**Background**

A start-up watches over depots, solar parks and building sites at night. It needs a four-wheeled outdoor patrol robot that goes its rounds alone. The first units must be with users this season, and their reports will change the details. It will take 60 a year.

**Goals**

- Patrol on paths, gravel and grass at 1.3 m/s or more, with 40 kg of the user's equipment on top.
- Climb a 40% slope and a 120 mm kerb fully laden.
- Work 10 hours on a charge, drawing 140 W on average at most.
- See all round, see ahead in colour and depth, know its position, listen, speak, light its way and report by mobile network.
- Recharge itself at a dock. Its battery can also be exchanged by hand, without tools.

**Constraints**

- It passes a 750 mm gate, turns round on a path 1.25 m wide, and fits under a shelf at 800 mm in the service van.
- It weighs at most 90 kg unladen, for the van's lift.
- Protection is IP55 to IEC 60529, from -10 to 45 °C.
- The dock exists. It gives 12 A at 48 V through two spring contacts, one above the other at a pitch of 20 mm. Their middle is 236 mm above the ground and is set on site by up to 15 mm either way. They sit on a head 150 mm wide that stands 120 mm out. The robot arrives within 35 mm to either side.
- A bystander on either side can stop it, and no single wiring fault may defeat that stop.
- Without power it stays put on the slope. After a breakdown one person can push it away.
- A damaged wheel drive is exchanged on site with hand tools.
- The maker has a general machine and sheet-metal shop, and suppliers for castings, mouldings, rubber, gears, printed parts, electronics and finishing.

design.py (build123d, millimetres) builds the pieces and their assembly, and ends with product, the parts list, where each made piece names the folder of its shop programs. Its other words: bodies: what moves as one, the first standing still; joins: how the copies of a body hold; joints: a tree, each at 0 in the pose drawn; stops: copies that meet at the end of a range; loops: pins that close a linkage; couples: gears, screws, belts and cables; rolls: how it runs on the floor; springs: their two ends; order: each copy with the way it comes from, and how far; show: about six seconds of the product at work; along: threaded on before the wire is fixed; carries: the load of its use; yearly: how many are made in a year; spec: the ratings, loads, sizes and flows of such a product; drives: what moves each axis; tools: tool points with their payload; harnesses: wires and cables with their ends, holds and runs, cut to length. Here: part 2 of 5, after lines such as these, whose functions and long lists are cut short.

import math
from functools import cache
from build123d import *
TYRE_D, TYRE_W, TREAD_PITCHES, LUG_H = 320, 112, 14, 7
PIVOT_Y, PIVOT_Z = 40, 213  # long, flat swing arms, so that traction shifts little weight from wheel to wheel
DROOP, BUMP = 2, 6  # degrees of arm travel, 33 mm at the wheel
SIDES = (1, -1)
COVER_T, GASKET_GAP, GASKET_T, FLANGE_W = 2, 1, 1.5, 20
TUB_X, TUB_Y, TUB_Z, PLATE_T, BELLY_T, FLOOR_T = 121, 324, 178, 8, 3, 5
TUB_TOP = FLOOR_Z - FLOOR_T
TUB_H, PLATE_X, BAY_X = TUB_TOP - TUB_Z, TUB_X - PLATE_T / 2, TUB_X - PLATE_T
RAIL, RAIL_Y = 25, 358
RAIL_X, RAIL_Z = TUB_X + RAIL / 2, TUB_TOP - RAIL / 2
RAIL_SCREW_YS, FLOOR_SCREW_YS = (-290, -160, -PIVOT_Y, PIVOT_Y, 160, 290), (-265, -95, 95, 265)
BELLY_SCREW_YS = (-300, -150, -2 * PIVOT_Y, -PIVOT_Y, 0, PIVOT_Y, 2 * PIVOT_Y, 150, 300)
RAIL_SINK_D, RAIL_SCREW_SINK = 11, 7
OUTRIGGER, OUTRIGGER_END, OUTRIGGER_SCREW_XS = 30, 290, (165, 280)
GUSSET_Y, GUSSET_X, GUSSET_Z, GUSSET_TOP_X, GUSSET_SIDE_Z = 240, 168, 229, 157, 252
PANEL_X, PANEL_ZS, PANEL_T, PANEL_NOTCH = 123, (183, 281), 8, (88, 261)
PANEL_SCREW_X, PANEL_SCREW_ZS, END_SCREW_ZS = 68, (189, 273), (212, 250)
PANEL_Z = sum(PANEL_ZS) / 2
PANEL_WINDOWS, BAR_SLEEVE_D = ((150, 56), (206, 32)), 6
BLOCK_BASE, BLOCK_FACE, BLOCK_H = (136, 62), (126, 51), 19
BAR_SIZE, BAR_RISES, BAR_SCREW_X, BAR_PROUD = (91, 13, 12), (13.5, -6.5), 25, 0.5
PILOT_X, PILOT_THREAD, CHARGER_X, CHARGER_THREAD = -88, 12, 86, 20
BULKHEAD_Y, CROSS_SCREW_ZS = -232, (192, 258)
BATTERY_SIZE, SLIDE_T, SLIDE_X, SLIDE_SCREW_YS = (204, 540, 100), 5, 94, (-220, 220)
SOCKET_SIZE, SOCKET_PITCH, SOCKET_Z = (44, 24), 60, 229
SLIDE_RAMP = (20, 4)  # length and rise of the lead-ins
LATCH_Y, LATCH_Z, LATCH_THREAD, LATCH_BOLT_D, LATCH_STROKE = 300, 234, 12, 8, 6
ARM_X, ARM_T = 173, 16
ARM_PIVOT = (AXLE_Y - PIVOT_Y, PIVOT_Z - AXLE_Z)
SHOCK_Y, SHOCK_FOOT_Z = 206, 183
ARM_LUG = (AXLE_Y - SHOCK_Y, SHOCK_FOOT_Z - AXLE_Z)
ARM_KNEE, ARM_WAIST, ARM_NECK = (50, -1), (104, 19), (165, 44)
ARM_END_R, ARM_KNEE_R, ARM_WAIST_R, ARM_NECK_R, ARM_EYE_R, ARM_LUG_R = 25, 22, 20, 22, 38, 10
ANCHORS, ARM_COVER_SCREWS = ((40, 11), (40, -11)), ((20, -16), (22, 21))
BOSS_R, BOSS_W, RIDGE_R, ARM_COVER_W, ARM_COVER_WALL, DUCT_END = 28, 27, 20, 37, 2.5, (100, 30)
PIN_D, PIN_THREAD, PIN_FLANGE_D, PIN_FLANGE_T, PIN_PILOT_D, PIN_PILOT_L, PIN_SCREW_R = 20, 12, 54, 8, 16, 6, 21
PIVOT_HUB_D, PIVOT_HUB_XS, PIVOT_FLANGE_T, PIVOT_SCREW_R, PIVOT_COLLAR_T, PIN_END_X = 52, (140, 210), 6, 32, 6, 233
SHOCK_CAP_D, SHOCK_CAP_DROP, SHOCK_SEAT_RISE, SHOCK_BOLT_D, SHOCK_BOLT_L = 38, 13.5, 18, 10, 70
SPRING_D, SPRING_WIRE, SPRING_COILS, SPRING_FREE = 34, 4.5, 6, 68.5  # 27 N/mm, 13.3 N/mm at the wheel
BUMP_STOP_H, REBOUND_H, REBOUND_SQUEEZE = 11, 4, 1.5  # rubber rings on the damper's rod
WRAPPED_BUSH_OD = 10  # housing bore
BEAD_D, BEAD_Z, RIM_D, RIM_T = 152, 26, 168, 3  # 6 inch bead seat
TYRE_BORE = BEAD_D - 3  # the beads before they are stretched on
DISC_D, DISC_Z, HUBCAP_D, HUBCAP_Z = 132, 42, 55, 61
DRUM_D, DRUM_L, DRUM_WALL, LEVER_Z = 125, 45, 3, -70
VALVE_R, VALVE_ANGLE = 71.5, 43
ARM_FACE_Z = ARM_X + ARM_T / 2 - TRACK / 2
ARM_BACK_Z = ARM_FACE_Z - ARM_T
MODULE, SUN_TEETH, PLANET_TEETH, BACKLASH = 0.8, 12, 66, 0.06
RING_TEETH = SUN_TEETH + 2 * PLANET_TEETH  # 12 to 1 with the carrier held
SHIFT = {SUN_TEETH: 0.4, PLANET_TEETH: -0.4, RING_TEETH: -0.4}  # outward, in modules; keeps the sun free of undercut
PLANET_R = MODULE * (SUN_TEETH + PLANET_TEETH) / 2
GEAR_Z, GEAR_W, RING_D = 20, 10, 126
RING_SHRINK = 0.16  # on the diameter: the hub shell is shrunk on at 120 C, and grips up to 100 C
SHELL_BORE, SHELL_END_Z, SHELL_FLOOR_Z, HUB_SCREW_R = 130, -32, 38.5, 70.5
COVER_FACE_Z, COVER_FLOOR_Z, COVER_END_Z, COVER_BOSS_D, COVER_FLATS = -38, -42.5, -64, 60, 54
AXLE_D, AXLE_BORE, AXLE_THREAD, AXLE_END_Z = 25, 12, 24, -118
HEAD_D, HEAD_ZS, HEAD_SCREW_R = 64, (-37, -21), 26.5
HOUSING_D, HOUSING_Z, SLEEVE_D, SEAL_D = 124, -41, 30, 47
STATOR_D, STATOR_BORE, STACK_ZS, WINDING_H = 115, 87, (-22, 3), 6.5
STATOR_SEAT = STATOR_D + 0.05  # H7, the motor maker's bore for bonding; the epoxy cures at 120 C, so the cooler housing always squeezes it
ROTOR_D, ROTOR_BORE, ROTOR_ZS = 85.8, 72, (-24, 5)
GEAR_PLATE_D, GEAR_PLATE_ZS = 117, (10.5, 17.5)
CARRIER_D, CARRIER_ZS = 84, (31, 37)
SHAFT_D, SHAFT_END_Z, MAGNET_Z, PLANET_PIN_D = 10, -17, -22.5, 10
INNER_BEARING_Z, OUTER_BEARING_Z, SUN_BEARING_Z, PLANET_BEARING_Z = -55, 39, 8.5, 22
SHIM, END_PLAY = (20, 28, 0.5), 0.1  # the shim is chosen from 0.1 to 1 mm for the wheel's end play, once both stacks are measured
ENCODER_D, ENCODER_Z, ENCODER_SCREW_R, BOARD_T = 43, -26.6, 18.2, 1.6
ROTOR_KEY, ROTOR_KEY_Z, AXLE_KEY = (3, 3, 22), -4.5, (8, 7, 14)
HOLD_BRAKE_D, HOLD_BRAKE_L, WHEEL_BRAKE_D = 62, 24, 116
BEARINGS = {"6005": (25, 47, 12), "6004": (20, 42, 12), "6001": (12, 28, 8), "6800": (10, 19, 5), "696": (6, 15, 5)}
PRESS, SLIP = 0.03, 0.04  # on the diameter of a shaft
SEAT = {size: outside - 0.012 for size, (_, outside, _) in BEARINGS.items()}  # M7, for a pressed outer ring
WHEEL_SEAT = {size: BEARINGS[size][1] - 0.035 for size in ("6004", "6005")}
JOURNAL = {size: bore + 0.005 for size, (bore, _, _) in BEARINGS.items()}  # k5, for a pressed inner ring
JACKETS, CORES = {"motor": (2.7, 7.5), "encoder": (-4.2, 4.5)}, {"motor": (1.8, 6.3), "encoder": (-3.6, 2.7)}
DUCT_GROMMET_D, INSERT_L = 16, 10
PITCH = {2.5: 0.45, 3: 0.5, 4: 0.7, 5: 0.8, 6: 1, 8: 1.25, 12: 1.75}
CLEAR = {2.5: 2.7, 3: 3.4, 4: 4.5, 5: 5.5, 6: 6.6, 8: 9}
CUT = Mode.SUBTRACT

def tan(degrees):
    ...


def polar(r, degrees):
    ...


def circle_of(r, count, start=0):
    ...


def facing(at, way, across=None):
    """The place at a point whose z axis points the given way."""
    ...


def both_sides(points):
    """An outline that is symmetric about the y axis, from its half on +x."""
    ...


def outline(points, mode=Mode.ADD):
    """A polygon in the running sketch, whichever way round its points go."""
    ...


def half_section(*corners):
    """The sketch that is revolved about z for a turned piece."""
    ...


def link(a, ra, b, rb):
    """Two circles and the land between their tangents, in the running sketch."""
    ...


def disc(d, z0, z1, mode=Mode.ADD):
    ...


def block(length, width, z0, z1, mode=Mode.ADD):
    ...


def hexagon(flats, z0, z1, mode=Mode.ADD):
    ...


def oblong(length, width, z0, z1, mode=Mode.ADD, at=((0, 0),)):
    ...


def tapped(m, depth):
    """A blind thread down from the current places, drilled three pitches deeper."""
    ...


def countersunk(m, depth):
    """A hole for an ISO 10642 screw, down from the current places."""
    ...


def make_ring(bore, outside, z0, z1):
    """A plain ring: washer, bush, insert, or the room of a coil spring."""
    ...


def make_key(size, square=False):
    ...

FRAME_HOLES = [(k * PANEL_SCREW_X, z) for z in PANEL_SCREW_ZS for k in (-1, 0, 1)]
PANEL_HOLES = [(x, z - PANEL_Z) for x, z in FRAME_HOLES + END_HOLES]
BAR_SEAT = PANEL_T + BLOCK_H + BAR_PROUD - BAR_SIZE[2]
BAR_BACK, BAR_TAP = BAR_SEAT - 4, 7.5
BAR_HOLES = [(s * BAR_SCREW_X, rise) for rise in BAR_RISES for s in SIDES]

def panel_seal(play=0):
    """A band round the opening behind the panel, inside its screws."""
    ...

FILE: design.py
@cache
def make_charging_panel():
    low, high = [z - PANEL_Z for z in PANEL_ZS]
    notch_x, notch = PANEL_NOTCH[0], PANEL_NOTCH[1] - PANEL_Z
    face = PANEL_T + BLOCK_H
    with BuildPart() as panel:
        with BuildSketch():
            outline(both_sides([(PANEL_X, low), (PANEL_X, notch), (notch_x, notch), (notch_x, high)]))
            fillet(vertices(), 2)
        extrude(amount=PANEL_T)
        for z, size in ((PANEL_T, BLOCK_BASE), (face, BLOCK_FACE)):
            with BuildSketch(Plane.XY.offset(z)):
                RectangleRounded(*size, 3)
        loft()
        oblong(BAR_SIZE[0] + 0.4, BAR_SIZE[1] + 0.4, BAR_SEAT, face, CUT, [(0, rise) for rise in BAR_RISES])
        with Locations((0, sum(BAR_RISES) / 2)):
            block(BLOCK_BASE[0], 3.5, face - 2, face, CUT)  # drain groove between the poles
        block(BLOCK_FACE[0] - 4, BLOCK_FACE[1] - 2, 0, BAR_BACK, CUT)
        extrude(panel_seal(0.3), GASKET_GAP, mode=CUT)
        with Locations(*BAR_HOLES):
            disc(BAR_SLEEVE_D + 0.3, 0, face, CUT)
        for x, thread in ((PILOT_X, PILOT_THREAD), (CHARGER_X, CHARGER_THREAD)):
            with Locations((x, 0)):
                disc(thread + 0.4, 0, PANEL_T, CUT)
        with Locations(*[(x, y, PANEL_T) for x, y in PANEL_HOLES]):
            countersunk(4, PANEL_T)
    return panel.part


@cache
def make_charging_bar():
    length, width, height = BAR_SIZE
    with BuildPart() as bar:
        oblong(length, width, 0, height)
        with Locations(*[facing((s * BAR_SCREW_X, 0, 0), (0, 0, -1)) for s in SIDES]):
            tapped(4, BAR_TAP)
    return bar.part


@cache
def make_charger_cap():
    with BuildPart() as cap:
        disc(24, 0, 9)
        with PolarLocations(12.6, 12, 15):
            disc(3, 0, 9, CUT)
        disc(6, 9, 12)
        with BuildSketch(Plane.YZ):  # tether
            outline([(0, 9), (-13, 9), (-19, 6), (-19, 0), (-21, 0), (-21, 7), (-14, 11), (0, 11)])
        extrude(amount=1.5, both=True)
    return cap.part


# ================================================================ tyre
def tyre_section(grow):
    """The carcass, or with grow the surface on which the lugs end."""
    crown = TYRE_D / 2 - LUG_H + grow
    side = TYRE_W / 2 - 4 + grow * 4 / LUG_H
    shoulder = (crown - 10, side - 16 + grow / 4)
    with BuildSketch(Plane.XZ) as section:
        with BuildLine():
            ThreePointArc((shoulder[0], -shoulder[1]), (crown, 0), shoulder)
            Line((TYRE_BORE / 2, -BEAD_Z), (TYRE_BORE / 2, BEAD_Z))
            for s in SIDES:
                ThreePointArc((shoulder[0], s * shoulder[1]), (crown - 22, s * (side - 4.5)), (116, s * side))
                ThreePointArc((116, s * side), (96, s * 44), (RIM_D / 2 + 0.5, s * BEAD_Z))
                Line((RIM_D / 2 + 0.5, s * BEAD_Z), (TYRE_BORE / 2, s * BEAD_Z))
        make_face()
    return section.sketch


LUG = [(1.8, 4), (3, 8), (3, 16), (12, 16), (12, 10), (8, 4)]  # half a lug: along and across the tread
SHOULDER_LUG = [(3, 32), (3, 39), (1.8, 44), (8.5, 44), (12, 38), (12, 32)]
LUG_OFFSET = 25


def air_chamber():
    with BuildSketch(Plane.XZ) as section:
        with BuildLine():
            ThreePointArc((137, -32), (146, 0), (137, 32))
            Polyline((90, -20), (84, -15), (70, -15), (70, 15), (84, 15), (90, 20))
            for s in SIDES:
                ThreePointArc((137, s * 32), (112, s * 45), (90, s * 20))
        make_face()
    return section.sketch


def tread_pitch():
    """One pitch of the tyre: a row of paired lugs on crown and shoulders, and a row beside the crown."""
    step = 360 / TREAD_PITCHES
    whole = [*LUG, *[(u, -w) for u, w in reversed(LUG)]]
    rows = {step / 4: [whole, *[[(u, s * w) for u, w in SHOULDER_LUG] for s in SIDES]],
            3 * step / 4: [[(u, w + s * LUG_OFFSET) for u, w in whole] for s in SIDES]}
    with BuildPart() as pitch:
        for turn, shapes in rows.items():
            with BuildSketch(Rot(0, 0, turn) * Plane.YZ.offset(TYRE_D / 2 + 2).location):
                for shape in shapes:
                    for s in SIDES:
                        outline([(s * u, w) for u, w in shape])
            extrude(amount=-26)
            with Locations(*[Rot(0, 0, turn) * Pos(127, u, s * (TYRE_W / 2 - 3.5)) for u in (-6, 6) for s in SIDES]):
                Box(14, 8, 14)
        revolve(tyre_section(LUG_H), Axis.Z, step, mode=Mode.INTERSECT)
        revolve(tyre_section(0), Axis.Z, step)
        revolve(air_chamber(), Axis.Z, step, mode=CUT)
    return pitch.part


@cache
def make_tyre():
    skin = [f for f in tread_pitch().faces() if f.geom_type != GeomType.PLANE or f.bounding_box().size.Z < TYRE_W / 2]
    return Part([Solid(Shell([at * face for at in PolarLocations(0, TREAD_PITCHES) for face in skin]))])


# ================================================================ hub motor
def gear_outline(teeth, tip, root, thinning):
    """Involute teeth of 20 degrees between two radii, the first on +x."""
    pitch_r = MODULE * teeth / 2
    base = pitch_r * math.cos(math.radians(20))

    def half_tooth(r):
        roll = [math.tan(a) - a for a in (math.radians(20), math.acos(min(base / r, 1)))]
        return math.degrees((MODULE * (math.pi / 2 + 2 * SHIFT[teeth] * tan(20)) - thinning) / (2 * pitch_r) + roll[0] - roll[1])

    foot = max(base, root)
    edges = []
    for k in range(teeth):
        turn, step = 360 * k / teeth, 360 / teeth
        for s in SIDES:
            flank = [polar(r, turn + s * half_tooth(r)) for r in (foot, (foot + tip) / 2, tip)]
            edges.append(Edge.make_three_point_arc(*flank))
            if foot > root:
                edges.append(Edge.make_line(polar(root, turn + s * half_tooth(foot)), flank[0]))
        edges.append(Edge.make_line(polar(tip, turn - half_tooth(tip)), polar(tip, turn + half_tooth(tip))))
        edges.append(Edge.make_line(polar(root, turn + half_tooth(foot)), polar(root, turn + step - half_tooth(foot))))
    return Face(Wire(edges))


def tip_d(teeth):
    return MODULE * (teeth + 2 + 2 * SHIFT[teeth])


def spur_outline(teeth):
    return gear_outline(teeth, tip_d(teeth) / 2, tip_d(teeth) / 2 - 2.25 * MODULE, BACKLASH)


RING_TIP_D = MODULE * (RING_TEETH - 2 + 2 * SHIFT[RING_TEETH])


def ring_outline():
    """The hole in the ring gear."""
    return gear_outline(RING_TEETH, RING_TIP_D / 2 + 2.25 * MODULE, RING_TIP_D / 2, -2 * BACKLASH)


def key_seat(d, size, z):
    """The floor of a DIN 6885 keyway on the +x side of a shaft."""
    return facing((d / 2 - {3: 1.8, 8: 4}[size[0]], 0, z), (1, 0, 0), (0, 0, 1))


AXLE_KEY_SEATS = [Rot(0, 0, turn) * key_seat(AXLE_D, AXLE_KEY, ARM_FACE_Z - 7.5) for turn in (0, 180)]
AXLE_KEYWAY = (*AXLE_KEY[:2], AXLE_KEY[2] + AXLE_KEY[0])  # the square-ended keys bear over their whole length
ROTOR_KEY_SEAT = key_seat(SHAFT_D, ROTOR_KEY, ROTOR_KEY_Z)
AXLE_KEYWAY_TO, ROTOR_KEYWAY_TO = AXLE_D / 2 + 3.3, SHAFT_D / 2 + 1.4
HUB_HOLES = circle_of(HUB_SCREW_R, 6, 30)
HEAD_HOLES, HOLD_BRAKE_HOLES = circle_of(HEAD_SCREW_R, 3, 40), circle_of(HEAD_SCREW_R, 3, 80)
ENCODER_HOLES = circle_of(ENCODER_SCREW_R, 2, 90)
PLANET_ANGLES = (0, 120, 240)
PLANET_HOLES = [polar(PLANET_R, a) for a in PLANET_ANGLES]
GEAR_PLATE_SCREWS = [facing((x, y, sum(GEAR_PLATE_ZS) / 2), (x, y, 0)) for x, y in circle_of(HOUSING_D / 2, 4, 45)]
WIRE_SLOT_W, WIRE_SLOT_Z, FUNNEL_Z = 13, -35, -50
HUB_THREAD, GEAR_PLATE_THREAD, HOLD_BRAKE_THREAD, ENCODER_THREAD = 10, 8, 6.5, 5.5  # depths
HUBCAP_BORE, HUBCAP_FLOOR_Z, BARREL_D = 34, HUBCAP_Z - 4, BEAD_D - 0.1
PILOT_Z, PILOT_RELIEF, MAGNET_SEAT, HOLDER_SEAT = CARRIER_ZS[0] - 0.2, (12, 5.6), (6.1, 2.5), (4, 4)  # diameter and depth
OUTER_BEARING_END = OUTER_BEARING_Z + BEARINGS["6004"][2]
SEAL_Z = INNER_BEARING_Z - 1.5
HUB_O_RING, O_RING_SEAT_D, O_RING_DEPTH = (131, 1.5), 134.2, 1.15  # inside the cover's screws, squeezed 23%
AIR_HOLE_Z, AIR_HOLE_D, VALVE_THREAD, VALVE_DEPTHS = 9, 3, 5, (9, 23)  # tapped and drilled

# Turned outlines: (diameter, z) or (diameter, z, chamfer).
HUB_SHELL = [(0, HUBCAP_Z), (HUBCAP_D, HUBCAP_Z, 1.5), (HUBCAP_D, DISC_Z, 1), (DISC_D, DISC_Z, 1.5), (DISC_D, BEAD_Z + RIM_T),
             (RIM_D, BEAD_Z + RIM_T, 0.8), (RIM_D, BEAD_Z, 0.8), (BARREL_D, BEAD_Z), (BARREL_D, SHELL_END_Z, 0.6),
             (O_RING_SEAT_D, SHELL_END_Z), (O_RING_SEAT_D, SHELL_END_Z + O_RING_DEPTH), (SHELL_BORE, SHELL_END_Z + O_RING_DEPTH, 0.3),
             (SHELL_BORE, GEAR_Z - 1), (RING_D, GEAR_Z - 1, 0.8), (RING_D, GEAR_Z + GEAR_W),
             (RING_D - 4, GEAR_Z + GEAR_W), (RING_D - 4, SHELL_FLOOR_Z), (WHEEL_SEAT["6004"], SHELL_FLOOR_Z, 0.5),
             (WHEEL_SEAT["6004"], OUTER_BEARING_END), (HUBCAP_BORE, OUTER_BEARING_END), (HUBCAP_BORE, HUBCAP_FLOOR_Z), (0, HUBCAP_FLOOR_Z)]
HUB_COVER = [(BEAD_D, -BEAD_Z, 0.8), (RIM_D, -BEAD_Z, 0.8), (RIM_D, -BEAD_Z - 4, 1), (BEAD_D + 6, -BEAD_Z - 4),
             (BEAD_D + 6, COVER_FACE_Z, 2), (DISC_D, COVER_FACE_Z), (DISC_D, -45.5, 1.5), (104, -45.5), (98, -48), (78, -48),
             (72, -51), (COVER_BOSS_D, -51), (COVER_BOSS_D, COVER_END_Z, 0.8), (SEAL_D, COVER_END_Z, 0.5), (SEAL_D, SEAL_Z), (41, SEAL_Z),
             (41, INNER_BEARING_Z), (WHEEL_SEAT["6005"], INNER_BEARING_Z), (WHEEL_SEAT["6005"], COVER_FLOOR_Z, 0.5), (HOUSING_D + 2, COVER_FLOOR_Z),
             (HOUSING_D + 2, SHELL_END_Z), (BEAD_D, SHELL_END_Z)]
AXLE_THREAD_END = ARM_BACK_Z + 2
AXLE = [(AXLE_BORE, AXLE_END_Z, 1), (AXLE_THREAD, AXLE_END_Z, 1), (AXLE_THREAD, AXLE_THREAD_END + 2.5),
        (AXLE_D - SLIP, AXLE_THREAD_END + 3), (AXLE_D - SLIP, INNER_BEARING_Z - 1), (AXLE_D, INNER_BEARING_Z),
        (AXLE_D, INNER_BEARING_Z + 12), (AXLE_D, HEAD_ZS[0]), (HEAD_D, HEAD_ZS[0], 0.5), (HEAD_D, HEAD_ZS[1], 0.5),
        (ENCODER_D + 1, HEAD_ZS[1], 0.5), (ENCODER_D + 1, ENCODER_Z), (31, ENCODER_Z), (31, WIRE_SLOT_Z + 2),
        (21, WIRE_SLOT_Z + 2), (AXLE_BORE, FUNNEL_Z)]
HOUSING = [(AXLE_D + SLIP, INNER_BEARING_Z + 12), (31, INNER_BEARING_Z + 12), (31, HOUSING_Z), (HOUSING_D, HOUSING_Z, 1),
           (HOUSING_D, GEAR_PLATE_ZS[1], 0.5), (GEAR_PLATE_D, GEAR_PLATE_ZS[1], 0.5), (GEAR_PLATE_D, GEAR_PLATE_ZS[0]),
           (STATOR_D + 0.2, GEAR_PLATE_ZS[0]), (STATOR_D + 0.2, STACK_ZS[1] + 2), (STATOR_SEAT, STACK_ZS[1]), (STATOR_SEAT, STACK_ZS[0]),
           (STATOR_D - 3, STACK_ZS[0]), (STATOR_D - 3, HEAD_ZS[0]), (AXLE_D + SLIP, HEAD_ZS[0], 0.8)]
GEAR_PLATE = [(16.5, SUN_BEARING_Z - 1.2), (30, SUN_BEARING_Z - 1.2), (30, GEAR_PLATE_ZS[0]),
              (GEAR_PLATE_D - SLIP, GEAR_PLATE_ZS[0], 0.4), (GEAR_PLATE_D - SLIP, GEAR_PLATE_ZS[1], 0.4),
              (SEAT["6800"], GEAR_PLATE_ZS[1], 0.4), (SEAT["6800"], SUN_BEARING_Z), (16.5, SUN_BEARING_Z)]
STUB_D = BEARINGS["6004"][0] - 0.02  # g6: with six screws out, rim and tyre come off and the motor stays on its arm
SHIM_Z = OUTER_BEARING_Z - END_PLAY - SHIM[2]
# The motor is closed in a press: the gear group is screwed to the ram by this thread in its stub, and the housing stands in a nest in line
# with it, so that the magnets can't pull the rotor onto the stator. A holding brake is powered meanwhile, so that its disc finds the key.
STUB_THREAD = (6, 9)
CARRIER = [(0, OUTER_BEARING_END), (STUB_D, OUTER_BEARING_END, 0.8), (STUB_D, SHIM_Z), (26, SHIM_Z),
           (26, CARRIER_ZS[1]), (CARRIER_D, CARRIER_ZS[1], 0.5), (CARRIER_D, CARRIER_ZS[0], 0.5), (SEAT["696"], CARRIER_ZS[0], 0.3),
           (SEAT["696"], CARRIER_ZS[0] + 5), (PILOT_RELIEF[0], CARRIER_ZS[0] + 5),
           *[(d, CARRIER_ZS[0] + PILOT_RELIEF[1]) for d in (PILOT_RELIEF[0], 0)]]
PLANET_PIN = [(0, GEAR_PLATE_ZS[0]), (PLANET_PIN_D + PRESS, GEAR_PLATE_ZS[0], 0.5), (PLANET_PIN_D + PRESS, GEAR_PLATE_ZS[1]),
              (16, GEAR_PLATE_ZS[1]), (16, PLANET_BEARING_Z), (JOURNAL["6001"], PLANET_BEARING_Z), (JOURNAL["6001"], CARRIER_ZS[0], 0.3),
              (PLANET_PIN_D + PRESS, CARRIER_ZS[0]), (PLANET_PIN_D + PRESS, CARRIER_ZS[1], 0.5), (0, CARRIER_ZS[1])]
PLANET_BLANK = [(24, GEAR_Z), (tip_d(PLANET_TEETH), GEAR_Z), (tip_d(PLANET_TEETH), GEAR_Z + GEAR_W),
                (SEAT["6001"], GEAR_Z + GEAR_W, 0.4), (SEAT["6001"], PLANET_BEARING_Z), (24, PLANET_BEARING_Z)]
RING_BLANK = [(RING_TIP_D - 0.4, GEAR_Z), (RING_D + RING_SHRINK, GEAR_Z, 0.3), (RING_D + RING_SHRINK, GEAR_Z + GEAR_W, 0.6),
              (RING_TIP_D - 0.4, GEAR_Z + GEAR_W)]
SUN_ZS = (GEAR_Z - 0.5, GEAR_Z + GEAR_W + 0.2)
MAGNET_HOLDER = [*[(d, MAGNET_Z + MAGNET_SEAT[1]) for d in (0, MAGNET_SEAT[0])], (MAGNET_SEAT[0], MAGNET_Z), (9, MAGNET_Z, 0.3), (9, SHAFT_END_Z),
                 (HOLDER_SEAT[0] - SLIP, SHAFT_END_Z), (HOLDER_SEAT[0] - SLIP, SHAFT_END_Z + 3.5, 0.3), (0, SHAFT_END_Z + 3.5)]
SUN_NECK_D, SUN_COLLAR_D, SUN_COLLAR_Z = 8, 11, SUN_BEARING_Z + BEARINGS["6800"][2]  # the hob runs out over the neck
SUN_BLANK = [*[(d, SHAFT_END_Z + HOLDER_SEAT[1]) for d in (0, HOLDER_SEAT[0])], (HOLDER_SEAT[0], SHAFT_END_Z), (SHAFT_D - SLIP, SHAFT_END_Z, 0.5),
             (SHAFT_D - SLIP, SUN_BEARING_Z - 1), (JOURNAL["6800"], SUN_BEARING_Z), (JOURNAL["6800"], SUN_COLLAR_Z),
             (SUN_COLLAR_D, SUN_COLLAR_Z), (SUN_COLLAR_D, SUN_COLLAR_Z + 0.6), (SUN_NECK_D, SUN_COLLAR_Z + 0.6), (SUN_NECK_D, SUN_ZS[0]),
             (tip_d(SUN_TEETH), SUN_ZS[0]), (tip_d(SUN_TEETH), SUN_ZS[1]), (SUN_NECK_D, SUN_ZS[1]), (SUN_NECK_D, PILOT_Z),
             (JOURNAL["696"], PILOT_Z), (JOURNAL["696"], CARRIER_ZS[0] + 5, 0.5), (0, CARRIER_ZS[0] + 5)]
ROTOR_BOSS_D, ROTOR_BOSS_Z, ROTOR_CUP_D, ROTOR_WEB_Z = 20, -6, 67, 4
ROTOR_HUB = [(SHAFT_D, SUN_BEARING_Z, 0.3), (13.2, SUN_BEARING_Z), (15, ROTOR_ZS[1] + 1.5), (ROTOR_BORE + 5, ROTOR_ZS[1] + 1.5, 0.4),
             (ROTOR_BORE + 5, ROTOR_ZS[1]), (ROTOR_BORE - SLIP, ROTOR_ZS[1]), (ROTOR_BORE - SLIP, ROTOR_ZS[0], 0.5),
             (ROTOR_CUP_D, ROTOR_ZS[0]), (ROTOR_CUP_D, ROTOR_BOSS_Z), (SHAFT_D, ROTOR_BOSS_Z)]
SLEEVE = [(AXLE_D + 0.05, ARM_FACE_Z), (SLEEVE_D, ARM_FACE_Z, 0.3), (SLEEVE_D, INNER_BEARING_Z, 0.8), (AXLE_D + 0.05, INNER_BEARING_Z, 0.3)]
DRUM_FLOOR_Z = ARM_FACE_Z + DRUM_WALL
DRUM = [(SLEEVE_D + 0.2, ARM_FACE_Z), (DRUM_D, ARM_FACE_Z, 1), (DRUM_D, ARM_FACE_Z + DRUM_L, 0.5),
        (DRUM_D - 2 * DRUM_WALL, ARM_FACE_Z + DRUM_L, 0.5), (DRUM_D - 2 * DRUM_WALL, DRUM_FLOOR_Z), (SLEEVE_D + 0.2, DRUM_FLOOR_Z, 0.5)]
DRUM_HOLE, DRUM_HOLE_D = facing((-DRUM_D / 2, 0, ARM_FACE_Z + 14), (-1, 0, 0)), 6
LEVER_SLOT_W, LEVER_SLOT_Z = 12, LEVER_Z - 4
WHEEL_BRAKE_LEAD, LEAD_HOLE_D = (23, 0), 5
VALVE_SEAT = Pos(VALVE_R, 0, BEAD_Z + RIM_T)
# Three pins under the tyre's bead stand in the shell before the ring gear comes. Its open slots find them before its seat grips, and they
# carry the torque when heat slackens that fit.
RING_PIN, RING_PIN_Z, RING_SLOT = (4, 14), GEAR_Z + 1, (4.2, 2)  # diameter and length; width and depth
RING_PIN_BORE, RING_PIN_SINK, RING_PIN_ANGLE = 4.1, 0.8, 60  # retaining compound holds each pin and seals its hole
RING_PINS = [facing((x, y, RING_PIN_Z), (x, y, 0)) for x, y in circle_of(BEAD_D / 2, 3, RING_PIN_ANGLE)]
# One pin keys the stator to the housing, another clocks the gear plate in a notch of the housing's mouth.
MOTOR_PIN, MOTOR_PIN_SLOT, NOTCH_Z, PLATE_PIN_DEPTH = (3, 6), 3.2, GEAR_PLATE_ZS[0] + 1.5, 3.5
STATOR_PIN = facing((-HOUSING_D / 2, 0, STACK_ZS[1] - 3), (-1, 0, 0))
PLATE_PIN = facing((-GEAR_PLATE_D / 2, 0, sum(GEAR_PLATE_ZS) / 2), (-1, 0, 0))
AIR_HOLE = facing((BEAD_D / 2, 0, AIR_HOLE_Z), (1, 0, 0))


@cache
def make_hub_shell():
    """Rim barrel, outer flange, wheel disc and centre cap in one."""
    with BuildPart() as shell:
        revolve(half_section(*HUB_SHELL), Axis.Z)
        with Locations(*RING_PINS):
            disc(RING_PIN_BORE, 0, -RING_PIN[1], CUT)
        with Locations(*[facing((x, y, SHELL_END_Z), (0, 0, -1)) for x, y in HUB_HOLES]):
            tapped(4, HUB_THREAD)
        with Locations(VALVE_SEAT):
            tapped(VALVE_THREAD, VALVE_DEPTHS[0])
            disc(VALVE_THREAD - PITCH[VALVE_THREAD], 0, -VALVE_DEPTHS[1], CUT)
        with Locations(AIR_HOLE):
            disc(AIR_HOLE_D, 0, VALVE_R - BEAD_D / 2, CUT)
    return shell.part


@cache
def make_hub_cover():
    """The inner rim flange and side cover. The flats on its boss drive the wheel brake."""
    with BuildPart() as cover:
        revolve(half_section(*HUB_COVER), Axis.Z)
        with Locations(*HUB_HOLES):
            disc(CLEAR[4], COVER_FACE_Z, SHELL_END_Z, CUT)
        with GridLocations(0, COVER_FLATS + 10, 1, 2):
            block(COVER_BOSS_D, 10, COVER_END_Z, INNER_BEARING_Z, CUT)
    return cover.part


@cache
def make_axle():
    with BuildPart() as axle:
        revolve(half_section(*AXLE), Axis.Z)
        with Locations((HEAD_D / 4, 0)):
            block(HEAD_D / 2, WIRE_SLOT_W, WIRE_SLOT_Z, HEAD_ZS[1], CUT)  # the phases come in here
        with Locations(*HEAD_HOLES):
            disc(5, *HEAD_ZS, CUT)
        with Locations(*[(x, y, HEAD_ZS[1]) for x, y in HOLD_BRAKE_HOLES]):
            tapped(3, HOLD_BRAKE_THREAD)
        with Locations(*[(x, y, ENCODER_Z) for x, y in ENCODER_HOLES]):
            tapped(2.5, ENCODER_THREAD)
        add([at * make_key(AXLE_KEYWAY) for at in AXLE_KEY_SEATS], mode=CUT)
    return axle.part


@cache
def make_motor_housing():
    with BuildPart() as housing:
        revolve(half_section(*HOUSING), Axis.Z)
        with Locations(*[facing((x, y, HOUSING_Z), (0, 0, -1)) for x, y in HEAD_HOLES]):
            countersunk(5, 5)
        with Locations(*GEAR_PLATE_SCREWS):
            countersunk(3, 5)
        with Locations(STATOR_PIN):
            disc(MOTOR_PIN[0], 1, -MOTOR_PIN[1], CUT)
        with Locations((-HOUSING_D / 2, 0)):
            block(10, MOTOR_PIN_SLOT, NOTCH_Z, GEAR_PLATE_ZS[1], CUT)
    return housing.part


GEAR_PLATE_THREADS = [at * Pos(0, 0, (GEAR_PLATE_D - HOUSING_D) / 2) for at in GEAR_PLATE_SCREWS]


@cache
def make_gear_plate():
    with BuildPart() as plate:
        revolve(half_section(*GEAR_PLATE), Axis.Z)
        with Locations(*PLANET_HOLES):
            disc(PLANET_PIN_D, *GEAR_PLATE_ZS, CUT)
        with Locations(*GEAR_PLATE_THREADS):
            tapped(3, GEAR_PLATE_THREAD)
        with Locations(PLATE_PIN):
            disc(MOTOR_PIN[0], 0, -PLATE_PIN_DEPTH, CUT)
            disc(MOTOR_PIN[0] - 0.2, 0, -PLATE_PIN_DEPTH - 0.5, CUT)
    return plate.part


@cache
def make_carrier():
    with BuildPart() as carrier:
        revolve(half_section(*CARRIER), Axis.Z)
        with Locations(*PLANET_HOLES):
            disc(PLANET_PIN_D, *CARRIER_ZS, CUT)
        with Locations((0, 0, OUTER_BEARING_END)):
            tapped(*STUB_THREAD)
    return carrier.part


@cache
def make_planet_pin():
    with BuildPart() as pin:
        revolve(half_section(*PLANET_PIN), Axis.Z)
    return pin.part


@cache
def make_planet():
    with BuildPart() as planet:
        revolve(half_section(*PLANET_BLANK), Axis.Z)
        extrude(Pos(0, 0, GEAR_Z) * spur_outline(PLANET_TEETH), GEAR_W, dir=(0, 0, 1), mode=Mode.INTERSECT)
    return planet.part


@cache
def make_ring_gear():
    with BuildPart() as ring:
        revolve(half_section(*RING_BLANK), Axis.Z)
        extrude(Pos(0, 0, GEAR_Z) * ring_outline(), GEAR_W, dir=(0, 0, 1), mode=CUT)
        with PolarLocations(RING_D / 2, 3, RING_PIN_ANGLE):
            block(2 * RING_SLOT[1], RING_SLOT[0], GEAR_Z, GEAR_Z + GEAR_W, CUT)
    return ring.part


@cache
def make_sun_shaft():
    with BuildPart() as shaft:
        revolve(half_section(*SUN_BLANK), Axis.Z)
        with BuildSketch(Plane.XY.offset(SUN_ZS[0])):
            Circle(tip_d(SUN_TEETH))
            add(spur_outline(SUN_TEETH), mode=CUT)
        extrude(amount=SUN_ZS[1] - SUN_ZS[0], mode=CUT)
        add(ROTOR_KEY_SEAT * make_key(ROTOR_KEY), mode=CUT)
    return shaft.part


@cache
def make_rotor_hub():
    with BuildPart() as hub:
        revolve(half_section(*ROTOR_HUB), Axis.Z)
        add(make_ring(ROTOR_BOSS_D, ROTOR_CUP_D, ROTOR_BOSS_Z, ROTOR_WEB_Z), mode=CUT)  # room for the holding brake
        with Locations((ROTOR_KEYWAY_TO / 2, 0)):
            block(ROTOR_KEYWAY_TO, ROTOR_KEY[0], ROTOR_BOSS_Z, SUN_BEARING_Z, CUT)
    return hub.part


@cache
def make_seal_sleeve():
    with BuildPart() as sleeve:
        revolve(half_section(*SLEEVE), Axis.Z)
    return sleeve.part


@cache
def make_brake_drum():
    with BuildPart() as drum:
        revolve(half_section(*DRUM), Axis.Z)
        block(LEVER_SLOT_W, DRUM_D + 2, LEVER_SLOT_Z, 0, CUT)  # the upper slot passes the lever, the lower one drains
        with Locations(*ANCHORS):
            disc(CLEAR[6], ARM_FACE_Z, DRUM_FLOOR_Z, CUT)
        with Locations(WHEEL_BRAKE_LEAD):
            disc(LEAD_HOLE_D, ARM_FACE_Z, DRUM_FLOOR_Z, CUT)
        with Locations(DRUM_HOLE):
            disc(DRUM_HOLE_D, 1, -4, CUT)
    return drum.part


@cache
def make_encoder_board():
    with BuildPart() as board:
        disc(ENCODER_D, 0, BOARD_T)
        with Locations(*ENCODER_HOLES):
            disc(CLEAR[2.5], 0, BOARD_T, CUT)
    return board.part


@cache
def make_stator_stack():
    with BuildPart() as stack:
        add(make_ring(STATOR_BORE, STATOR_D, *STACK_ZS))
        chamfer(stack.edges().filter_by(GeomType.CIRCLE).group_by(SortBy.RADIUS)[-1], 0.4)
        with PolarLocations(STATOR_BORE / 2, 24):
            block(4, 1.2, *STACK_ZS, CUT)
        with PolarLocations(STATOR_BORE / 2 + 6, 24):
            block(8.6, 6, *STACK_ZS, CUT)
        with Locations((-STATOR_D / 2, 0)):
            block(3.4, MOTOR_PIN_SLOT, *STACK_ZS, CUT)  # keying groove
    return stack.part


PHASE_LEADS = facing((STATOR_BORE / 2 + 1.5, 0, -32), (-1, 0, 0), (0, 1, 0))


@cache
def make_stator_windings():
    with BuildPart() as windings:
        for z0, z1 in ((STACK_ZS[0], STACK_ZS[0] - WINDING_H), (STACK_ZS[1], STACK_ZS[1] + WINDING_H)):
            revolve(half_section((STATOR_BORE + 3, z0), (STATOR_D - 6, z0), (STATOR_D - 6, z1, 2), (STATOR_BORE + 3, z1, 2)), Axis.Z)
        with PolarLocations(STATOR_BORE / 2 + 6, 24):
            block(8.6, 6, *STACK_ZS)
        with Locations((STATOR_BORE / 2 + 5.5, 0)):
            block(8, 12, STACK_ZS[0] - 3, -34.5)  # potted junction of the three leads
    return windings.part


@cache
def make_magnet_rotor():
    with BuildPart() as rotor:
        revolve(half_section((ROTOR_BORE, ROTOR_ZS[0]), (ROTOR_D, ROTOR_ZS[0]), (ROTOR_D, ROTOR_ZS[1]), (ROTOR_BORE, ROTOR_ZS[1], 0.5)), Axis.Z)
        with PolarLocations(ROTOR_D / 2, 28):
            block(7, 0.5, *ROTOR_ZS, CUT)
    return rotor.part


@cache
def make_magnet_holder():
    """Keeps the encoder's magnet 3 mm clear of the steel shaft, which would short its field."""
    with BuildPart() as holder:
        revolve(half_section(*MAGNET_HOLDER), Axis.Z)
    return holder.part


@cache
def make_encoder_magnet():
    with BuildPart() as magnet:
        disc(6, 0, 2.5)
    return magnet.part


HOLD_BRAKE_SEAT = HEAD_ZS[1] + 20


@cache
def make_holding_brake():
    base = HEAD_ZS[1]
    with BuildPart() as brake:
        add(make_ring(ROTOR_BOSS_D + 3, HOLD_BRAKE_D, base, base + HOLD_BRAKE_L))
        disc(47, base + 3, base + 7.4, CUT)  # the disc runs between flange and armature
        with Locations(*HOLD_BRAKE_HOLES):
            disc(CLEAR[3], base, HOLD_BRAKE_SEAT, CUT)
            disc(6.2, HOLD_BRAKE_SEAT, base + HOLD_BRAKE_L, CUT)
    return brake.part


@cache
def make_holding_brake_disc():
    base = HEAD_ZS[1]
    with BuildPart() as rotor:
        disc(46, base + 3.2, base + 7.2)
        disc(ROTOR_BOSS_D, base + 2, base + 13)
        revolve(half_section((0, base), (SHAFT_D, base), (SHAFT_D, base + 11), (SHAFT_D + 4, base + 13), (0, base + 13)), Axis.Z, mode=CUT)
        with Locations((ROTOR_KEYWAY_TO / 2, 0)):
            block(ROTOR_KEYWAY_TO, ROTOR_KEY[0] + 0.06, base, 0, CUT)
    return rotor.part


@cache
def make_wheel_brake():
    with BuildPart() as brake:
        revolve(half_section((SLEEVE_D + 0.5, DRUM_FLOOR_Z), (WHEEL_BRAKE_D, DRUM_FLOOR_Z, 1), (WHEEL_BRAKE_D, -53, 1), (74, -53),
                             (74, -57), (102, -57), (102, -62.4), (74, -62.4), (74, -66), (SLEEVE_D + 0.5, -66)), Axis.Z)
        with Locations(*ANCHORS):
            disc(6, DRUM_FLOOR_Z, DRUM_FLOOR_Z + 14, CUT)
    return brake.part


@cache
def make_wheel_brake_disc():
    with BuildPart() as rotor:
        disc(100, -62.2, -57.2)
        disc(70, COVER_END_Z, INNER_BEARING_Z - 0.5)
        with BuildSketch(Plane.XY.offset(COVER_END_Z)):
            Circle(COVER_BOSS_D / 2 + 0.05)
            Rectangle(COVER_BOSS_D + 2, COVER_FLATS + 0.1, mode=Mode.INTERSECT)
        extrude(amount=10, mode=CUT)
    return rotor.part


@cache
def make_release_lever():
    """Stands on top of the wheel brake: x up, z outward."""
    with BuildPart() as lever:
        with BuildLine():
            FilletPolyline((WHEEL_BRAKE_D / 2, 0, LEVER_Z), (66, 0, LEVER_Z), (90, 0, LEVER_Z - 5), (112, 0, LEVER_Z + 5), radius=12)
        with BuildSketch(Plane((WHEEL_BRAKE_D / 2, 0, LEVER_Z), z_dir=(1, 0, 0))):
            Circle(2.5)
        sweep()
    return lever.part


@cache
def make_shaft_seal():
    with BuildPart() as seal:
        revolve(half_section((SLEEVE_D, 0), (SEAL_D, 0), (SEAL_D, 7, 0.5), (44, 7), (44, 2), (35, 2), (34, 6), (SLEEVE_D, 6),
                             (SLEEVE_D, 5), (32, 2), (SLEEVE_D, 0.6)), Axis.Z)
    return seal.part


@cache
def make_o_ring(bore, cord):
    with BuildPart() as ring:
        Torus((bore + cord) / 2, cord / 2)
    return ring.part


@cache
def make_valve():
    with BuildPart() as valve:
        revolve(half_section((2, -7), (VALVE_THREAD, -7), (VALVE_THREAD, 0), (7.5, 0), (7.5, 20), (9.5, 20), (9.5, 30, 1.5),
                             (0, 30), (0, 20), (2, 20)), Axis.Z)
        hexagon(8, 0, 5)
    return valve.part


@cache
def make_axle_nut():
    with BuildPart() as nut:
        revolve(half_section((AXLE_THREAD, 0), (38, 0), (38, 7, 1), (AXLE_THREAD, 7)), Axis.Z)
        with PolarLocations(19, 4):
            block(5, 5.5, 0, 7, CUT)
    return nut.part


# ================================================================ suspension
PIVOT_HOLES, PIN_HOLES = circle_of(PIVOT_SCREW_R, 4, 45), circle_of(PIN_SCREW_R, 4, 45)
PIVOT_FLANGE_X = ARM_X + ARM_T / 2
LUG_BORE = WRAPPED_BUSH_OD
PIVOT_PIN = [(0, TUB_X - PIN_PILOT_L), (PIN_PILOT_D - SLIP, TUB_X - PIN_PILOT_L, 0.8), (PIN_PILOT_D - SLIP, TUB_X),
             (PIN_FLANGE_D, TUB_X, 0.5), (PIN_FLANGE_D, TUB_X + PIN_FLANGE_T, 0.5), (26, TUB_X + PIN_FLANGE_T, 1.5), (26, PIVOT_HUB_XS[0]),
             (PIN_D, PIVOT_HUB_XS[0]), (PIN_D, PIVOT_HUB_XS[1] - 3, 0.8), (PIN_THREAD, PIVOT_HUB_XS[1] - 3),
             (PIN_THREAD, PIN_END_X, 1.2), (0, PIN_END_X)]
PIVOT_HUB = [(SEAT["6004"], PIVOT_HUB_XS[0], 0.5), (PIVOT_HUB_D - SLIP, PIVOT_HUB_XS[0], 1), (PIVOT_HUB_D - SLIP, PIVOT_FLANGE_X),
             (2 * ARM_EYE_R - 1, PIVOT_FLANGE_X, 0.5), (2 * ARM_EYE_R - 1, PIVOT_FLANGE_X + PIVOT_FLANGE_T, 0.5),
             (PIVOT_HUB_D - 2, PIVOT_FLANGE_X + PIVOT_FLANGE_T), (PIVOT_HUB_D - 2, PIVOT_HUB_XS[1], 1), (SEAT["6004"], PIVOT_HUB_XS[1], 0.5),
             (SEAT["6004"], PIVOT_HUB_XS[1] - 12), (36, PIVOT_HUB_XS[1] - 12), (36, PIVOT_HUB_XS[0] + 12), (SEAT["6004"], PIVOT_HUB_XS[0] + 12)]
PIVOT_COLLAR = [(PIN_THREAD + 0.5, 0), (26, 0, 0.3), (26, PIVOT_COLLAR_T, 1), (PIN_THREAD + 0.5, PIVOT_COLLAR_T)]
PIVOT_SPACER = [(PIN_D + 0.2, PIVOT_HUB_XS[0] + 12), (26, PIVOT_HUB_XS[0] + 12, 0.3), (26, PIVOT_HUB_XS[1] - 12, 0.3),
                (PIN_D + 0.2, PIVOT_HUB_XS[1] - 12)]


@cache
def arm_outline():
    with BuildSketch() as plate:
        link((0, 0), ARM_END_R, ARM_KNEE, ARM_KNEE_R)
        link((0, 0), ARM_END_R, ARM_LUG, ARM_LUG_R)
        link(ARM_KNEE, ARM_KNEE_R, ARM_WAIST, ARM_WAIST_R)
        link(ARM_LUG, ARM_LUG_R, ARM_WAIST, ARM_WAIST_R)
        link(ARM_WAIST, ARM_WAIST_R, ARM_NECK, ARM_NECK_R)
        link(ARM_NECK, ARM_NECK_R, ARM_PIVOT, ARM_EYE_R)
        straight = plate.edges().filter_by(GeomType.LINE)
        fillet([v for v in plate.vertices() if sum(v in edge.vertices() for edge in straight) == 2], 12)  # the inside corners
    return plate.sketch

@cache
def make_swing_arm():
    half = ARM_T / 2
    with BuildPart() as arm:
        extrude(arm_outline(), half, both=True)
        disc(AXLE_D, -half, half, CUT)
        block(2 * AXLE_KEYWAY_TO, AXLE_KEY[0], -half, half, CUT)
        with Locations(ARM_PIVOT):
            disc(PIVOT_HUB_D, -half, half, CUT)
            with Locations(*PIVOT_HOLES):
                disc(5, -half, half, CUT)
        for places, d in (([ARM_LUG], LUG_BORE), (ANCHORS, CLEAR[6]), (ARM_COVER_SCREWS, 4), ([WHEEL_BRAKE_LEAD], LEAD_HOLE_D)):
            with Locations(*places):
                disc(d, -half, half, CUT)
        chamfer([e for e in arm.edges().filter_by(GeomType.CIRCLE) if abs(e.radius - PIVOT_HUB_D / 2) < 0.01], 0.5)
    return arm.part


@cache
def make_pivot_pin():
    with BuildPart() as pin:
        revolve(half_section(*PIVOT_PIN), Axis.Z)
        with Locations(*PIN_HOLES):
            disc(CLEAR[6], TUB_X, TUB_X + PIN_FLANGE_T, CUT)
    return pin.part


@cache
def make_pivot_hub():
    with BuildPart() as hub:
        revolve(half_section(*PIVOT_HUB), Axis.Z)
        with Locations(*PIVOT_HOLES):
            disc(CLEAR[5], PIVOT_FLANGE_X, PIVOT_FLANGE_X + PIVOT_FLANGE_T, CUT)
    return hub.part


@cache
def make_pivot_collar():
    with BuildPart() as collar:
        revolve(half_section(*PIVOT_COLLAR), Axis.Z)
    return collar.part


@cache
def make_pivot_spacer():
    with BuildPart() as spacer:
        revolve(half_section(*PIVOT_SPACER), Axis.Z)
    return spacer.part


DUCT_ANGLE = math.degrees(math.atan2(DUCT_END[1], DUCT_END[0]))
DUCT_MOUTH = Pos(*DUCT_END, -22) * Rot(0, 0, DUCT_ANGLE) * Rot(0, 90, 0)


@cache
def make_arm_cover(hand):
    """Hides the axle nut and leads the hub's cables along the arm; z = 0 lies on the arm."""
    wall = ARM_COVER_WALL
    with BuildPart() as cover:
        with BuildSketch():
            link((0, 0), BOSS_R, (38, 5), BOSS_R - 4)
        extrude(amount=-BOSS_W)
        with BuildSketch():
            link((0, 0), RIDGE_R, DUCT_END, 11)
        extrude(amount=-ARM_COVER_W)
        with BuildSketch(*[Plane.XY.offset(-6.6 * k) for k in range(6)]):  # ribs
            outline([(-12, 12), (-12, 25), (12, 38), (40, 38), (46, 28), (46, 12)])
        extrude(amount=-4)
        with BuildSketch():
            link((0, 0), BOSS_R - wall, (38, 5), BOSS_R - 4 - wall)
        extrude(amount=wall - BOSS_W, mode=CUT)
        with BuildSketch():
            link((0, 0), RIDGE_R - wall, polar(88, DUCT_ANGLE), 12 - wall)
        extrude(amount=wall - ARM_COVER_W, mode=CUT)
        with Locations((ARM_LUG[0] + 3, ARM_LUG[1] + 8)):
            block(46, 42, 0, -13, CUT)  # clears the damper's fork
        with Locations(DUCT_MOUTH):
            disc(DUCT_GROMMET_D, -INSERT_L / 2, 12, CUT)
            disc(DUCT_GROMMET_D - 1.5, -12, 0, CUT)
            with Locations((-12, 0)):
                block(24, JACKETS["motor"][1] + 1, -12, 12, CUT)  # open toward the arm, so that the cover lifts off the cables
        with Locations(*ARM_COVER_SCREWS):
            disc(9, 0, -BOSS_W)
            disc(CLEAR[4], 0, -BOSS_W, CUT)
            disc(8, -BOSS_W, -ARM_COVER_W, CUT)
        if hand < 0:
            mirror(about=Plane.XZ, mode=Mode.REPLACE)
    return cover.part


def shock_length(angle):
    """Eye to eye, with the arm swung up by this angle."""
    reach, drop = ARM_PIVOT[0] - ARM_LUG[0], ARM_PIVOT[1] - ARM_LUG[1]
    foot = polar(math.hypot(reach, drop), angle - math.degrees(math.atan2(drop, reach)))
    return math.dist(foot, (reach, RAIL_Z - PIVOT_Z))


PISTON_RISES, ROD_THREAD = (61, 65), (SHOCK_SEAT_RISE - 3, SHOCK_SEAT_RISE + 5)
EYE_SPAN = (TUB_X + RAIL - ARM_X, TUB_X + SHOCK_BOLT_L - ARM_X)
FORK_GAP = ARM_T + 0.4
CHAMBER_ZS = (PISTON_RISES[0] - shock_length(-DROOP) - REBOUND_H + REBOUND_SQUEEZE, -8.5)  # the piston reaches neither end


@cache
def make_damper_body():
    """Hangs from its eye: z up, x outward."""
    low, high = CHAMBER_ZS
    with BuildPart() as body:
        revolve(half_section((0, 10), (SHOCK_CAP_D, 10, 2), (SHOCK_CAP_D, -SHOCK_CAP_DROP, 0.5), (22, -SHOCK_CAP_DROP), (22, low - 4),
                             (8.1, low - 4), (8.1, low), (18, low), (18, high), (0, high)), Axis.Z)
        with Locations(Plane.YZ):
            disc(16, EYE_SPAN[0] + 0.1, EYE_SPAN[1] - 0.1)
            disc(18, EYE_SPAN[1] - 0.1, SHOCK_CAP_D, CUT)
            disc(SHOCK_BOLT_D + SLIP, *EYE_SPAN, CUT)
    return body.part


@cache
def make_damper_rod():
    with BuildPart() as rod:
        disc(8, ROD_THREAD[0], PISTON_RISES[0])
        disc(17.9, *PISTON_RISES)
    return rod.part


@cache
def make_damper_fork():
    """The lower spring seat, on its fork: z up, x outward."""
    with BuildPart() as fork:
        with BuildSketch(Plane.YZ.offset(-17)):
            Circle(9)
            Rectangle(18, SHOCK_SEAT_RISE - 2, align=(Align.CENTER, Align.MIN))
        extrude(amount=17 + 19.9 - FORK_GAP / 2)
        block(FORK_GAP, 20, -10, SHOCK_SEAT_RISE, CUT)
        revolve(half_section((8, ROD_THREAD[0] - 0.5), (SPRING_D + 1, ROD_THREAD[0] - 0.5, 1.5), (SPRING_D + 1, SHOCK_SEAT_RISE),
                             (23, SHOCK_SEAT_RISE), (23, ROD_THREAD[1], 1), (8, ROD_THREAD[1])), Axis.Z)
        with Locations(Plane.YZ):
            disc(8.02, 0, 20, CUT)
            disc(6, 0, -20, CUT)
    return fork.part


# ================================================================ lower box and chassis
def drill_plate(holes):
    """Cuts (places, diameter) pairs from the running sketch."""
    for places, d in holes:
        with Locations(*places):
            Circle(d / 2, mode=CUT)


# A side plate is drawn as seen from +x, with its lower edge on y = 0.
SIDE_PILOTS = both_sides([(PIVOT_Y, PIVOT_Z - TUB_Z)])
SIDE_THREADS = [*[(y + u, z + v) for y, z in SIDE_PILOTS for u, v in PIN_HOLES], *[(y, RAIL_Z - TUB_Z) for y in RAIL_SCREW_YS]]
FRAME_Y = PLATE_T / 2 - TUB_Y
SIDE_HOLES = [*[(y, z - TUB_Z) for y in (FRAME_Y, BULKHEAD_Y) for z in CROSS_SCREW_ZS], *both_sides([(GUSSET_Y, GUSSET_SIDE_Z - TUB_Z)])]
LATCH_HOLE = (LATCH_Y, LATCH_Z - TUB_Z)
SIDE_EDGE_THREADS = [*[facing((y, 0, PLATE_T / 2), (0, -1, 0)) for y in BELLY_SCREW_YS],
                     *[facing((s * TUB_Y, z - TUB_Z, PLATE_T / 2), (s, 0, 0)) for s in SIDES for z in END_SCREW_ZS]]
CROSS_THREADS = [facing((s * BAY_X, z - TUB_Z, PLATE_T / 2), (s, 0, 0)) for s in SIDES for z in CROSS_SCREW_ZS]
FRAME_THREADS = [(x, z - TUB_Z) for x, z in FRAME_HOLES]
SOCKET_THREADS = both_sides([(SOCKET_PITCH / 2, SOCKET_Z - TUB_Z)])
EDGE_THREAD = 11


@cache
def make_side_plate():
    with BuildPart() as plate:
        with BuildSketch():
            Rectangle(2 * TUB_Y, TUB_H, align=(Align.CENTER, Align.MIN))
            drill_plate([(SIDE_PILOTS, PIN_PILOT_D), (SIDE_THREADS, 6), (SIDE_HOLES, CLEAR[4]), ([LATCH_HOLE], LATCH_THREAD),
                         (both_sides([(SHOCK_Y, RAIL_Z - TUB_Z)]), 16.5)])
        extrude(amount=PLATE_T)
        with Locations(*SIDE_EDGE_THREADS):
            tapped(4, EDGE_THREAD)
    return plate.part


def make_cross_member(windows, threads):
    with BuildPart() as member:
        with BuildSketch():
            Rectangle(2 * BAY_X, TUB_H, align=(Align.CENTER, Align.MIN))
            for x, z, width, height in windows:
                with Locations((x, z - TUB_Z)):
                    RectangleRounded(width, height, 5, mode=CUT)
            drill_plate([(threads, 4)])
        extrude(amount=PLATE_T)
        with Locations(*CROSS_THREADS):
            tapped(4, EDGE_THREAD)
    return member.part


def make_front_frame():
    return make_cross_member([(0, PANEL_Z, *size) for size in PANEL_WINDOWS], FRAME_THREADS)


def make_bulkhead():
    return make_cross_member([(0, SOCKET_Z, 36, 22), *[(s * 68, SOCKET_Z + 5, 44, 80) for s in SIDES]], SOCKET_THREADS)


BELLY_HOLES = both_sides([(PLATE_X, y) for y in BELLY_SCREW_YS])
BATTERY_Y = TUB_Y - BATTERY_SIZE[1] / 2
SLIDE_THREADS = both_sides([(SLIDE_X, BATTERY_Y + y) for y in SLIDE_SCREW_YS])
SLIDE_L, SLIDE_GUIDE = BATTERY_SIZE[1] - 4, BATTERY_SIZE[0] / 2 + 0.5 - SLIDE_X
SLIDE_SECTION = [(-8, 0), (16, 0), (16, 14), (SLIDE_GUIDE, 14), (SLIDE_GUIDE, SLIDE_T), (-8, SLIDE_T)]
# At each end the floor rises first, as (y, z), and then the guide closes in, as (x, y).
FLOOR_RAMP = [(SLIDE_L / 2, SLIDE_T - SLIDE_RAMP[1]), (SLIDE_L / 2 - SLIDE_RAMP[0], SLIDE_T)]
GUIDE_RAMP = [(SLIDE_GUIDE + SLIDE_RAMP[1] * (k < 2), SLIDE_L / 2 - k * SLIDE_RAMP[0]) for k in (0, 1.5, 2.5)]


@cache
def make_belly():
    with BuildPart() as belly:
        with BuildSketch():
            RectangleRounded(2 * TUB_X, 2 * TUB_Y, 2)
            drill_plate([(BELLY_HOLES, CLEAR[4]), (SLIDE_THREADS, 3)])
        extrude(amount=BELLY_T)
    return belly.part


@cache
def make_battery_slide():
    with BuildPart() as slide:
        with BuildSketch(Plane.XZ):
            outline(SLIDE_SECTION)
        extrude(amount=SLIDE_L / 2, both=True)
        with BuildSketch(Plane.YZ):
            for s in SIDES:
                outline([(s * y, z) for y, z in [*FLOOR_RAMP, (SLIDE_L / 2, SLIDE_T)]])
        extrude(amount=GUIDE_RAMP[0][0], both=True, mode=CUT)
        with BuildSketch(Plane.XY.offset(SLIDE_T)):
            for s in SIDES:
                outline([(x, s * y) for x, y in [*GUIDE_RAMP, (SLIDE_GUIDE, SLIDE_L / 2)]])
        extrude(amount=10, mode=CUT)
        with Locations(*[(0, y, SLIDE_T) for y in SLIDE_SCREW_YS]):
            countersunk(3, SLIDE_T)
    return slide.part


RAIL_TOP_THREADS = [Pos(0, y, RAIL / 2) for y in FLOOR_SCREW_YS]
RAIL_END_THREADS = [facing((0, s * RAIL_Y, 0), (0, s, 0)) for s in SIDES]
RAIL_SIDE_HOLES = [facing((RAIL / 2, y, 0), (1, 0, 0)) for y in RAIL_SCREW_YS]
RAIL_SHOCK_HOLES = [facing((RAIL / 2, s * SHOCK_Y, 0), (1, 0, 0)) for s in SIDES]
BAR_THREAD = 15


@cache
def make_rail():
    with BuildPart() as rail:
        Box(RAIL, 2 * RAIL_Y, RAIL)
        with Locations(*RAIL_TOP_THREADS, *RAIL_END_THREADS):
            tapped(6, BAR_THREAD)
        with Locations(*RAIL_SIDE_HOLES):
            disc(CLEAR[6], 0, -RAIL, CUT)
            disc(RAIL_SINK_D, 0, -RAIL_SCREW_SINK, CUT)
        with Locations(*RAIL_SHOCK_HOLES):
            disc(SHOCK_BOLT_D, 0, -RAIL, CUT)
    return rail.part


OUTRIGGER_L = OUTRIGGER_END - TUB_X - RAIL
OUTRIGGER_THREADS = [Pos(x - OUTRIGGER_END, 0, OUTRIGGER / 2) for x in OUTRIGGER_SCREW_XS]
OUTRIGGER_SIDES = [Plane((-OUTRIGGER_L / 2, s * OUTRIGGER / 2, 0), (1, 0, 0), (0, s, 0)) for s in SIDES]
OUTRIGGER_POCKET, OUTRIGGER_POCKET_DEPTH = (OUTRIGGER_L - 24, 18, 4.5), 7


@cache
def make_outrigger():
    with BuildPart() as outrigger:
        Box(OUTRIGGER_L, OUTRIGGER, OUTRIGGER, align=(Align.MAX, Align.CENTER, Align.CENTER))
        with BuildSketch(*OUTRIGGER_SIDES):
            RectangleRounded(*OUTRIGGER_POCKET)
        extrude(amount=-OUTRIGGER_POCKET_DEPTH, mode=CUT)
        with Locations(*OUTRIGGER_THREADS):
            tapped(6, BAR_THREAD)
    return outrigger.part


GUSSET_THREADS = [facing((0, GUSSET_SIDE_Z - TUB_TOP, PLATE_T / 2), (-1, 0, 0)), facing((GUSSET_TOP_X - TUB_X, 0, PLATE_T / 2), (0, 1, 0))]


@cache
def make_gusset():
    width, height, notch = GUSSET_X - TUB_X, TUB_TOP - GUSSET_Z, RAIL + 0.5
    with BuildPart() as gusset:
        with BuildSketch():
            outline([(0, -height), (8, -height), (width, -12), (width, 0), (notch, 0), (notch, -notch), (0, -notch)])
        extrude(amount=PLATE_T)
        with Locations(*GUSSET_THREADS):
            tapped(4, EDGE_THREAD)
    return gusset.part
